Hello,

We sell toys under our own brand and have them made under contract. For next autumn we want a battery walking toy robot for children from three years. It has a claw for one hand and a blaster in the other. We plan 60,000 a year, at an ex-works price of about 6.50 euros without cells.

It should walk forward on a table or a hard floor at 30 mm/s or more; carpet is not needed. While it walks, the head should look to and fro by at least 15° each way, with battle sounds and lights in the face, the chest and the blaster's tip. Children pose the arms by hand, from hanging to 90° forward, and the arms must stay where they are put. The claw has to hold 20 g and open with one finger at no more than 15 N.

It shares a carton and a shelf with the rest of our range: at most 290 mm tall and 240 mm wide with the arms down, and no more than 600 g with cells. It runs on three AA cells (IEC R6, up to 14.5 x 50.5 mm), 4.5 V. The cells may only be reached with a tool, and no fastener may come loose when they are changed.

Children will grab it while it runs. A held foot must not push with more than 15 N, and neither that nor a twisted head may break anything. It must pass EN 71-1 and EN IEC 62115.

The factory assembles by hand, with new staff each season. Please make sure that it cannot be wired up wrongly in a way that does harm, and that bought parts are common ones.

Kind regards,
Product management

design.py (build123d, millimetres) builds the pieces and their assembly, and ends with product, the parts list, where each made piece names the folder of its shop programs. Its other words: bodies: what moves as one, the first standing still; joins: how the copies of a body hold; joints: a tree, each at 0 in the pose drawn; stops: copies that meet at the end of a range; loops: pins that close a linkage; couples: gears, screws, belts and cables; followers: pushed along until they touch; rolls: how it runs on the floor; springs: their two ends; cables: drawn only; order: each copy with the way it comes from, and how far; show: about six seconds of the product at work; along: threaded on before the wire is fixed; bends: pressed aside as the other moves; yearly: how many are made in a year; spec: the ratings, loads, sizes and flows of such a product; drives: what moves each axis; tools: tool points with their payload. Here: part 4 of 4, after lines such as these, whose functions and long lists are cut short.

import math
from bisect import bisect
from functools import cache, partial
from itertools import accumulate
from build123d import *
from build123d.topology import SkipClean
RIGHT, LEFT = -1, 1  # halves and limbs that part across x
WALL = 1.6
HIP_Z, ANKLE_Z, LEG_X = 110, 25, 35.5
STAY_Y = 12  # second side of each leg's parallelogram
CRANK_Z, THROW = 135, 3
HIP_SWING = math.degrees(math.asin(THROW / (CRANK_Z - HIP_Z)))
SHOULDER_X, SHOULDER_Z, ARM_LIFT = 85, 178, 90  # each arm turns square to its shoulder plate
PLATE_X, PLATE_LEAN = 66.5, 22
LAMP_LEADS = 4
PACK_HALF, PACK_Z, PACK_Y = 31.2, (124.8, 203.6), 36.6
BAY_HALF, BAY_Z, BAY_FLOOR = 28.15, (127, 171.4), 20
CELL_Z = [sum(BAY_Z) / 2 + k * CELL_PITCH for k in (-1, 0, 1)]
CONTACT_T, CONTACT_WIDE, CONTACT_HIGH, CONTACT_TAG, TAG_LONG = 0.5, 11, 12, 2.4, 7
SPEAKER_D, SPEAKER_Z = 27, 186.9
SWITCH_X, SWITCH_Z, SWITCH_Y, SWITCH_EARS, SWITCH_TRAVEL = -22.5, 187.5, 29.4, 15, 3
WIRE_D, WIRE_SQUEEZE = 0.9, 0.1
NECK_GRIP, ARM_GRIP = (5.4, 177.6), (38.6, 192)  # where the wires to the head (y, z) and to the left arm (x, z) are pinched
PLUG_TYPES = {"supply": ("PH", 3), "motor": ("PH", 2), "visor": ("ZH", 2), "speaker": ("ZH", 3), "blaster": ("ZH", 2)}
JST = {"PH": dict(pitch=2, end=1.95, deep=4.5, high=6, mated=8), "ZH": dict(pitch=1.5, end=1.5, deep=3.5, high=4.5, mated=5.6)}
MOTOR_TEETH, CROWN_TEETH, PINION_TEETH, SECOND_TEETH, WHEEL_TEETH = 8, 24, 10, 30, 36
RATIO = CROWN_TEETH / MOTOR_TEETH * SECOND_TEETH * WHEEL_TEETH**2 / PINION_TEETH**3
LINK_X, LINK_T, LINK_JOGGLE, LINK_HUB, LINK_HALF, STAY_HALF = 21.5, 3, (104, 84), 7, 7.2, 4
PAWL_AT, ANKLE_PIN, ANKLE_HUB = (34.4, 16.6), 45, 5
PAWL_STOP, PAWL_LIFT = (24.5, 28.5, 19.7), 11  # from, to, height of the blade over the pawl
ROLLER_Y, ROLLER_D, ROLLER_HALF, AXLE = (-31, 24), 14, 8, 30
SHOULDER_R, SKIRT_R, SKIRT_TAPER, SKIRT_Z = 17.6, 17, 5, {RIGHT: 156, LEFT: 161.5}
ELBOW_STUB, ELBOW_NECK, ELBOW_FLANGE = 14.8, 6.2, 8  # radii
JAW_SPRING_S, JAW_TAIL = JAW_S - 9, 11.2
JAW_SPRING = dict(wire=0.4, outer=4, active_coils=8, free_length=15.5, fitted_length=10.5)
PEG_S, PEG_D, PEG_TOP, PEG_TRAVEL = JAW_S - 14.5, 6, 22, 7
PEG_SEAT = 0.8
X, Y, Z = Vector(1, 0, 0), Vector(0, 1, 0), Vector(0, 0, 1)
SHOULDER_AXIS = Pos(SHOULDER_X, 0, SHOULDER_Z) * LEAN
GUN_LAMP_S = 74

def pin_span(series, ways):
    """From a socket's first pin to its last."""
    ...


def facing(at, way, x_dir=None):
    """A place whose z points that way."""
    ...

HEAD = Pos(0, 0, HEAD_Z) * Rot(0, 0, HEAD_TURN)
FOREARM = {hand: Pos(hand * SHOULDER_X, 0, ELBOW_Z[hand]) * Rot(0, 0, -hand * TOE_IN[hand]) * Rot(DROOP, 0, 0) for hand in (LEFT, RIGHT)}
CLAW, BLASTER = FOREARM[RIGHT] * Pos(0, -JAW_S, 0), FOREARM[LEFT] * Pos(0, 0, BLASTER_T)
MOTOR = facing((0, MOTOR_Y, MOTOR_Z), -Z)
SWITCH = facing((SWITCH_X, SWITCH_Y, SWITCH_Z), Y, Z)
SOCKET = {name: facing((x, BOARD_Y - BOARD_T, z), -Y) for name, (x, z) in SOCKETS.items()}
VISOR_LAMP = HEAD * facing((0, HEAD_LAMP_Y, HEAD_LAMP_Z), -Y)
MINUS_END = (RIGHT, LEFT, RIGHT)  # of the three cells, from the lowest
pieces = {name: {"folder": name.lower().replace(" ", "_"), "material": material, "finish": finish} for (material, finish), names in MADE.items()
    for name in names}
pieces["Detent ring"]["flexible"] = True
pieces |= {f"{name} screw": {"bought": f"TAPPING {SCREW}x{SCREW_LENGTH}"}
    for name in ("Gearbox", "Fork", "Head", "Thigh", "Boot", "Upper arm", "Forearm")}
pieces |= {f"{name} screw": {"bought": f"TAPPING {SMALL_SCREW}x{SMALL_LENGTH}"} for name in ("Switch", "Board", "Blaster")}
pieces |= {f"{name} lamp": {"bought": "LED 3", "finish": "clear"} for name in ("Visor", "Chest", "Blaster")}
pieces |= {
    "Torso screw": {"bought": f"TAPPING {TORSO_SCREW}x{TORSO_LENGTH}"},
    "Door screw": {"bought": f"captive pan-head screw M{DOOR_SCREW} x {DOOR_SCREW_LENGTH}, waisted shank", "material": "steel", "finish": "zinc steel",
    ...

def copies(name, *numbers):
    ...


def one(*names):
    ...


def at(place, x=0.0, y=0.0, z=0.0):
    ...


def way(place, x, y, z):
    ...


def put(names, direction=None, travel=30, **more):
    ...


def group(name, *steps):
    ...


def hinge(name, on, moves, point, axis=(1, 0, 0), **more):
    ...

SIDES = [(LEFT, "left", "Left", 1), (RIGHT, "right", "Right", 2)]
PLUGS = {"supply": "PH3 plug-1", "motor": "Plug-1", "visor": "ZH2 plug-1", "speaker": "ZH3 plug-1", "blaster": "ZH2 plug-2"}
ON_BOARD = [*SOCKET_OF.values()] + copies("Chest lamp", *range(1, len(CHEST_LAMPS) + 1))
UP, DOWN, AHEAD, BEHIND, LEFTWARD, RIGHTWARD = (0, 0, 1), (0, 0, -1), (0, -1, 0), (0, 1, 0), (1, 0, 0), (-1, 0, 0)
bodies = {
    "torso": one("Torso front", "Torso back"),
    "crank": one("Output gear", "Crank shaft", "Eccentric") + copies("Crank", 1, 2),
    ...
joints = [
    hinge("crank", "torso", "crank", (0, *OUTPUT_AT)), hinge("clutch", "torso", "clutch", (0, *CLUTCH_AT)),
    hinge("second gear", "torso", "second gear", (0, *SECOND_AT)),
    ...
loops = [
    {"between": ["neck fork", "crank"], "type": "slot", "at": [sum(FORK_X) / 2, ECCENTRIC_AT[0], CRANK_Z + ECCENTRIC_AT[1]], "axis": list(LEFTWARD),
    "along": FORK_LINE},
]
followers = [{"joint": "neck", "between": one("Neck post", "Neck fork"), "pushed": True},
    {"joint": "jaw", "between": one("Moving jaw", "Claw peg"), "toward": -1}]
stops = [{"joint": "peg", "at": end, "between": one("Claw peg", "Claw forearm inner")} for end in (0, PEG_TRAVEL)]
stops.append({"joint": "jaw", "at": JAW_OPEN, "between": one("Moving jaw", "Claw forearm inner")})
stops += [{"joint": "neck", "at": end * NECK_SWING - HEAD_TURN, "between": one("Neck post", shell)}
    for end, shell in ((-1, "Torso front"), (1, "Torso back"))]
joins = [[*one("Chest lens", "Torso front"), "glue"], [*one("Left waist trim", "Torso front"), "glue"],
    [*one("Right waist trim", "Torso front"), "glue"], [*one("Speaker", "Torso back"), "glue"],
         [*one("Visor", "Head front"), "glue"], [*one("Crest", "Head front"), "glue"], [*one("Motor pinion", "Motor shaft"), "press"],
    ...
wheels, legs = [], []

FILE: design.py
for hand, side, Side, k in SIDES:
    x, two, outward, inward = hand * LEG_X, (2 * k - 1, 2 * k), (hand, 0, 0), (-hand, 0, 0)
    bodies |= {
        f"{side} thigh": one(f"{Side} thigh outer", f"{Side} thigh inner") + copies("Drive link", k) + copies("Knee pad", k) + copies("Thigh screw",
        *two) + copies("Side cap", *two),
        f"{side} stay": copies("Stay", k),
        f"{side} foot": one(f"{Side} boot outer", f"{Side} boot inner") + copies("Sole", k) + copies("Toe trim", k) + copies("Boot screw",
        *two) + copies("Ankle pin", *two) + copies("Roller axle", *two),
        f"{side} roller": copies("Roller", k), f"{side} ratchet": copies("Ratchet roller", k) + copies("Tyre", *two),
        f"{side} pawl": copies("Pawl", k),
    }
    swing = [-HIP_SWING, HIP_SWING]
    joints += [
        hinge(f"{side} hip", "torso", f"{side} thigh", (hand * LINK_X, 0, HIP_Z), range=swing),
        hinge(f"{side} stay", "torso", f"{side} stay", (hand * LINK_X, STAY_Y, HIP_Z), range=swing),
        hinge(f"{side} ankle", f"{side} thigh", f"{side} foot", (x, 0, ANKLE_Z), range=swing),
        hinge(f"{side} roller", f"{side} foot", f"{side} roller", (x, ROLLER_Y[0], ROLLER_D / 2)),
        hinge(f"{side} ratchet", f"{side} foot", f"{side} ratchet", (x, ROLLER_Y[1], ROLLER_D / 2)),
        hinge(f"{side} pawl", f"{side} foot", f"{side} pawl", (x, *PAWL_AT), range=[-PAWL_LIFT, 1]),
        hinge(f"{side} shoulder", "torso", f"{side} arm", (hand * SHOULDER_X, 0, SHOULDER_Z), way(Rot(0, hand * PLATE_LEAN, 0), -1, 0, 0),
        range=[0, ARM_LIFT], holds_by=[f"Detent ring-{k}", "Torso front-1"]),
    ]
    loops += [{"between": [f"{side} stay", f"{side} foot"], "at": [x, STAY_Y, ANKLE_Z], "axis": list(LEFTWARD)},
              {"between": [f"{side} thigh", "crank"], "type": "slot", "at": [hand * LINK_X, 0, CRANK_Z + hand * THROW], "axis": list(LEFTWARD),
              "along": list(UP)}]
    followers.append({"joint": f"{side} pawl", "between": [f"Pawl-{k}", f"Ratchet roller-{k}"], "toward": 1})
    stops += [{"joint": f"{side} shoulder", "at": 0, "between": one(f"{Side} upper arm back", "Torso back")},
        {"joint": f"{side} shoulder", "at": ARM_LIFT, "between": one(f"{Side} upper arm front", "Torso front")}]
    stops += [{"joint": f"{side} hip", "at": end, "between": [f"Drive link-{k}", shell]} for end, shell in zip(swing, one("Torso back", "Torso front"))]
    joins += [[f"{Side} shoulder trim-1", "Torso front-1", "glue"], [f"{Side} shoulder trim-2", "Torso back-1", "glue"],
        [f"Round insert-{k}", "Torso front-1", "glue"], [f"Hip clip-{k}", "Hip rod-1", "press"], [f"Ear pod-{k}", "Head front-1", "glue"],
        [f"Crank-{k}", "Crank shaft-1", "press"],
              *([f"Detent ring-{k}", f"{Side} upper arm {half}-1", "press"] for half in ("front", "back")),
              [f"Knee pad-{k}", f"{Side} thigh outer-1", "glue"], [f"Toe trim-{k}", f"{Side} boot outer-1", "glue"],
              *([f"Side cap-{n}", f"{Side} thigh outer-1", "glue"] for n in two), *([f"Tyre-{n}", f"Ratchet roller-{k}", "press"] for n in two)]
    wheels += [[f"{side} roller", f"Roller-{k}"], [f"{side} ratchet", f"Tyre-{two[0]}"]]
    legs += [
        group(f"{side} roller", put(f"Roller-{k}"), put(f"Roller axle-{two[0]}", outward)),
        group(f"{side} ratchet", put(f"Ratchet roller-{k}"), put(f"Tyre-{two[0]}", LEFTWARD, 10), put(f"Tyre-{two[1]}", RIGHTWARD, 10),
            put(f"Roller axle-{two[1]}", outward)),
        group(f"{side} leg", put(f"Sole-{k}"), put(f"@{side} roller", UP), put(f"@{side} ratchet", UP), put(f"{Side} boot outer-1", outward, 40),
              put(f"Pawl-{k}", inward, 40, turn={"at": [x, *PAWL_AT], "axis": list(LEFTWARD), "angle": -20}),
              put(copies("Ankle pin", *two), inward, 50), put([f"Drive link-{k}", f"Stay-{k}"], inward, 40),
              put(f"{Side} boot inner-1", inward, 40), put(copies("Boot screw", *two), inward, 35), put(f"Toe trim-{k}", AHEAD, 20),
              put(f"{Side} thigh outer-1", outward, 35), put(f"{Side} thigh inner-1", inward, 45), put(copies("Thigh screw", *two), inward, 35),
              put(f"Knee pad-{k}", AHEAD, 20), put(copies("Side cap", *two), outward, 10)),
    ]


def arm_steps(hand, side, Side, k):
    return group(f"{side} arm", put(f"{Side} upper arm back-1"), put(f"@{side} forearm", AHEAD, 40),
        put(f"{Side} upper arm front-1", path=[[0, -ELBOW_FLANGE - 0.3, 0], [0, 0, 45]]),
                 put(copies("Upper arm screw", 2 * k - 1, 2 * k), BEHIND),
                 put(f"Detent ring-{k}", way(Rot(0, hand * PLATE_LEAN, 0), -hand, 0, 0), 15))


CLAW_IN, GUN_IN = way(CLAW, 1, 0, 0), way(BLASTER, -1, 0, 0)
order = [
    group("motor", put(one("Motor", "Motor shaft")), put("Motor pinion-1", DOWN, 10)),
    group("crank shaft", put("Crank shaft-1"), put("Output gear-1", RIGHTWARD, 35)),
    group("gearbox", put("Gearbox base-1"), put(copies("Gear pin", 1, 2) + one("Clutch pin"), LEFTWARD), put("@crank shaft", LEFTWARD, 40),
        put(one("Crown gear", "Clutch pinion"), LEFTWARD), put("Second gear-1", LEFTWARD),
          put("Clutch wheel-1", LEFTWARD), put("Clutch spring-1", LEFTWARD), put("Clutch washer-1", LEFTWARD), put("@motor", LEFTWARD),
          put("Neck post-1", LEFTWARD), put("Gearbox cover-1", LEFTWARD), put(copies("Gearbox screw", 1, 2, 3, 4), LEFTWARD),
          put("Eccentric-1", LEFTWARD, 15), put("Neck fork-1", LEFTWARD, 15), put("Fork washer-1", LEFTWARD, 10), put("Fork screw-1", LEFTWARD, 15),
          put("Crank-1", LEFTWARD, 15), put("Crank-2", RIGHTWARD, 15), put(one("Hip rod", "Stay rod"), LEFTWARD, 50)),
    *legs,
    group("face", put("Head front-1"), put("Visor-1", way(HEAD, 0, 1, 0))),
    # The visor lamp's lead is threaded through the neck post, lamp first
    group("nape", put("Head back-1"), put("Visor lamp-1", way(HEAD, 0, -1, 0))),
    group("mechanism", put("@gearbox"), put("@left leg", LEFTWARD, 25), put("@right leg", RIGHTWARD, 25),
        *(put(f"Hip clip-{k}", path=[[hand * 5, 0, 0], [0, 0, 25]]) for hand, *_, k in SIDES),
        put("@nape", way(HEAD, 0, 1, 0)), put("@face", way(HEAD, 0, -1, 0)), put(copies("Head screw", 1, 2), way(HEAD, 0, 1, 0)),
        put("Ear pod-1", way(HEAD, 1, 0, 0), 15), put("Ear pod-2", way(HEAD, -1, 0, 0), 15), put("Crest-1", UP, 20)),
    group("blaster", put("Blaster left half-1"), put(one("Blaster tip", "Blaster lamp"), GUN_IN, 15), put("Blaster right half-1", GUN_IN, 15),
        put(copies("Blaster screw", 1, 2), GUN_IN, 15)),
    group("left forearm", put("Fist forearm outer-1"), put("@blaster", GUN_IN), put("Fist forearm inner-1", GUN_IN),
        put(copies("Forearm screw", 1, 2), GUN_IN)),
    group("peg", put("Claw peg-1"), put("Peg spring-1", way(CLAW, 0, 0, -1))),
    group("finger", put("Claw forearm inner-1"), put("@peg", way(CLAW, -1, 0, 0)), put("Moving jaw-1", way(CLAW, 0, -1, 0))),
    group("right forearm", put("Claw forearm outer-1"), put("Claw spring-1", CLAW_IN), put("Fixed jaw-1", way(CLAW, 0, -1, 0)),
        put("@finger", CLAW_IN), put(copies("Forearm screw", 3, 4), CLAW_IN), put("Jaw pin-1", way(CLAW, 0, 0, -1))),
    *(arm_steps(*names) for names in SIDES),
    group("board", put("Board-1"), put(ON_BOARD, AHEAD, 15)),
    group("front", put("Torso front-1"), put("Chest lens-1", BEHIND, 45), put(one("Left waist trim", "Right waist trim") + copies("Round insert", 1, 2),
        AHEAD, 25), put(one("Left shoulder trim", "Right shoulder trim"), AHEAD, 30)),
    *(group(f"contact {k}", put(plate), put(f"Contact spring-{k}", (-hand, 0, 0), 10))
        for k, (plate, hand) in enumerate(zip(("Single contact-1", "Double contact-1", "Double contact-2"), MINUS_END), 1)),
    put("Torso back-1"), put("Door insert-1", BEHIND, 15), put(["Left shoulder trim-2", "Right shoulder trim-2"], BEHIND, 30),
    *(put(f"@contact {k}", BEHIND) for k in (1, 2, 3)), put("Single contact-2", BEHIND),
    put("Speaker-1", AHEAD, 45), put(one("Switch", "Switch knob"), AHEAD, 45), put(copies("Switch screw", 1, 2), AHEAD, 40), put("@board", AHEAD),
    put(copies("Board screw", 1, 2), AHEAD), put([PLUGS["supply"], PLUGS["speaker"]], AHEAD, 20),
    put("@mechanism", AHEAD, 90), put([PLUGS["motor"], PLUGS["visor"]], AHEAD, 50),
    put("@left arm", AHEAD, 45), put(PLUGS["blaster"], AHEAD, 50), put("@right arm", AHEAD, 45), put("@front", AHEAD, 120),
    put(copies("Torso screw", *range(1, 7)), BEHIND, 45),
    put(copies("Cell", 1, 2, 3), BEHIND), put("Battery door-1", path=[[0, 0, -2.5], [0, 20, 0]]), put("Door screw-1", BEHIND, 15),
    put("Door clip-1", DOWN, 15),
]

# One rail: 4.5 V from three AA cells, 0.56 A at work and 1.5 A stalled, through a 0.75 A resettable fuse and a MOSFET against reversed cells, both in the minus line.
# The slide switch feeds only the chip with its LEDs, 0.06 A, and the gate of MOSFET Q3, through which Q1 and Q2 return.
# Motor, 0.3 A: MOSFET Q1. Speaker, 0.2 A: transistor Q2. Visor and blaster LEDs, 12 mA each, and four chest LEDs on the board, 8 mA each: the chip's outputs.
# The switch is the stop; there are no sensors.
# Supply, motor, speaker, visor and blaster each have a 28 AWG lead with a service loop and a keyed plug (supply and motor 2 A, the others 1 A); the front shell carries no wire.
# The wires that cross the neck and the shoulder are pinched in moulded slots
def wire(colour, start, *stops):
    """A wire between two terminals (body, point, the way out of it), through points of the torso or (body, point) on what moves."""
    *stops, end = (("torso", stop) if not isinstance(stop[0], str) else stop for stop in stops)
    stops = [start, *stops, end]
    points = [Vector(stop[1]) for stop in stops]
    ways = [Vector(start[2]), *((after - here).normalized() + (here - before).normalized()
        for before, here, after in zip(points, points[1:], points[2:])), -Vector(end[2])]
    return {"d": WIRE_D, "finish": f"{colour} plastic", "through": [[stop[0], [round(v, 2) for v in point], [round(v, 3) for v in to.normalized()]]
        for stop, point, to in zip(stops, points, ways)]}


def pole(name, k):
    """Where a wire leaves its plug."""
    series, ways = PLUG_TYPES[name]
    return "torso", at(SOCKET[name], (k - 0.5) * pin_span(series, ways), 0, JST[series]["mated"]), AHEAD


def lead(place, apart, on="torso"):
    """The end of a lamp's lead."""
    return on, at(place, 1.2 * apart, 0, -LAMP_LEADS), way(place, 0, 0, -1)


def tag(hand, cell):
    return "torso", (hand * (BAY_HALF - CONTACT_T / 2), BAY_FLOOR - TAG_LONG, CELL_Z[cell]), (0, -1, 0.5)


def lug(z):
    return "torso", at(SWITCH, z, 0, -7.5), AHEAD


cables = [
    wire("red", tag(LEFT, 2), (28.6, 9.6, 168), (29, 12.5, 175), (24, 17, 180), (12, 16.5, 184), (-12, 16.5, 186), (-20, 17, 187.5), lug(0)),
    wire("white", lug(-3), (-25, 17, 182), (-29.5, 11, 174), (-30.5, 3, 164), (-28, -3, 158), pole("supply", 0)),
    # Plus for motor and speaker: it only shares the switch's middle lug
    wire("red", lug(0), (-25.8, 17.2, 184.5), (-31.5, 11, 175), (-32.5, 2.5, 165), (-30, -4.5, 160), (-24.5, -5, 158.5), pole("supply", 0.5)),
    wire("black", tag(RIGHT, 0), (-30, 8, 135.5), (-30.5, 4, 143), (-27, -3, 151), (-21, -3, 155), pole("supply", 1)),
]
for k, (colour, apart) in enumerate((("black", -1), ("white", 1))):
    beside, gripped = 0.6 * apart, WIRE_D / 2 * apart
    root = [at(SHOULDER_AXIS, -far, beside) for far in (41, 30, 12)]
    forearm_way = [at(FOREARM[LEFT], x + beside, -s, t) for x, s, t in ((0, 5, 1), (0, 26, 1), (0, 33.5, 7), (0.3, 34.4, 16), (1, 37.6, 21),
        (1.7, 45, 20.9), (1.7, 53, 20.25), (1, 61, 22))]
    cables += [
        wire(("red", "black")[k], pole("motor", k), (-20.5 + apart, -5, 163.5 + beside), (-15, -10 + beside, 166), (-13.5, -12 + beside, 178),
            (-13.5, -13 + beside, 193), (-9.5 + 2 * apart, -14.5 + beside, 199.4 + beside), *[(2, -15, 199.6)] * (apart > 0),
            ("torso", at(MOTOR, 6.6 * apart, 0, -27.5), UP)),
        wire("yellow", pole("speaker", k), (26.5 + beside, -3.5 + apart, 163 + beside), (31.5, 3, 165 + apart), (31 + beside, 12, 176), (22, 19 + beside, 182.5),
            (9 + 5 * apart, 24 + beside, 185), ("torso", (9 * apart, PACK_Y - WALL - 3.2, SPEAKER_Z), AHEAD)),
        wire(colour, pole("visor", k), (-19.5 + apart, -3.5 - apart, 181), (-14.5, 1, 175 - beside), (-8, 5.5, 170 - beside), (beside - 2, 5.8, 171.5 - beside),
            *((gripped, NECK_GRIP[0], NECK_GRIP[1] + z) for z in (-1.2, 1.2)), (beside, 2.5, 184.5),
            *(("head", at(HEAD, beside, y, z)) for y, z in ((0, -40), (0, -19), (7, -12), (10.6, -6.5))), lead(VISOR_LAMP, apart, "head")),
        wire(colour, pole("blaster", k), (25 + beside, -4 + apart, 181), (30.5, -4 + beside, 183), (33, beside - 1, 189.5),
            *((ARM_GRIP[0] + x, beside, ARM_GRIP[1]) for x in (-1.5, 1.5)), root[0],
             *(("left arm", point) for point in (*root[1:], (SHOULDER_X - 1.5, beside, 172), (SHOULDER_X, beside, SKIRT_Z[LEFT]), *forearm_way)),
                 lead(BLASTER * facing((0, -GUN_LAMP_S, 0), -Y, Z), apart, "left arm")),
    ]

SLIP = 0.12  # N m on the crank, at which the clutch lets go
product = {
    "name": "Walking toy robot with claw and blaster",
    "yearly": 60000,
    "pieces": pieces, "bodies": bodies, "joins": joins, "joints": joints, "stops": stops, "loops": loops, "followers": followers, "order": order,
    "cables": cables,
    "couples": [
        {"follows": "clutch", "drive": "crank", "ratio": -WHEEL_TEETH / PINION_TEETH, "between": one("Clutch pinion", "Output gear")},
        {"follows": "second gear", "drive": "clutch", "ratio": -WHEEL_TEETH / PINION_TEETH, "between": one("Second gear", "Clutch wheel")},
        {"follows": "crown gear", "drive": "second gear", "ratio": -SECOND_TEETH / PINION_TEETH, "between": one("Crown gear", "Second gear")},
        {"follows": "rotor", "drive": "crown gear", "ratio": CROWN_TEETH / MOTOR_TEETH, "between": one("Motor pinion", "Crown gear")},
    ],
    # 1 mN m at 7000 rpm through four stages of 0.88 each; the clutch limits the peak
    "drives": [{"joint": "crank", "by": one("Motor", "Motor shaft"), "rated": 0.07, "peak": SLIP, "speed": round(7000 * 6 / RATIO)}],
    "tools": [{"on": "Fixed jaw-1", "at": at(CLAW, 0, -20, 0), "payload_kg": 0.02}],
    "bends": [[f"Detent ring-{k}", shell] for k in (1, 2) for shell in one("Torso front", "Torso back")],
    "springs": [{"copy": "Claw spring-1", "from": ["right arm", at(FOREARM[RIGHT], -12, -JAW_SPRING_S)],
    "to": ["jaw", at(FOREARM[RIGHT], JAW_SPRING["fitted_length"] - 12, -JAW_SPRING_S)]},
    {"copy": "Peg spring-1", "from": ["right arm", at(FOREARM[RIGHT], 0, -PEG_S, PEG_SEAT)],
    "to": ["peg", at(FOREARM[RIGHT], 0, -PEG_S, PEG_TOP - WALL)]}],
    "rolls": {"along": list(AHEAD), "wheels": wheels},
    "show": [{"move": {"switch": SWITCH_TRAVEL}, "seconds": 0.2}, {"light": True, "seconds": 0.2},
    {"move": {"crank": 720, "roll": 82}, "seconds": 2, "steady": True}, {"move": {"left shoulder": 60, "right shoulder": 60}, "seconds": 1},
             {"move": {"peg": PEG_TRAVEL}, "seconds": 0.5}, {"move": {"peg": 0}, "seconds": 0.4},
             {"move": {"crank": 1440, "roll": 164}, "seconds": 2, "steady": True}],
    "spec": {"size": [200, None, 260], "grams": 500, "volts": 4.5, "loads": [{"joint": "crank", "newton_metres": SLIP}]},  # mass with cells: an estimate
}
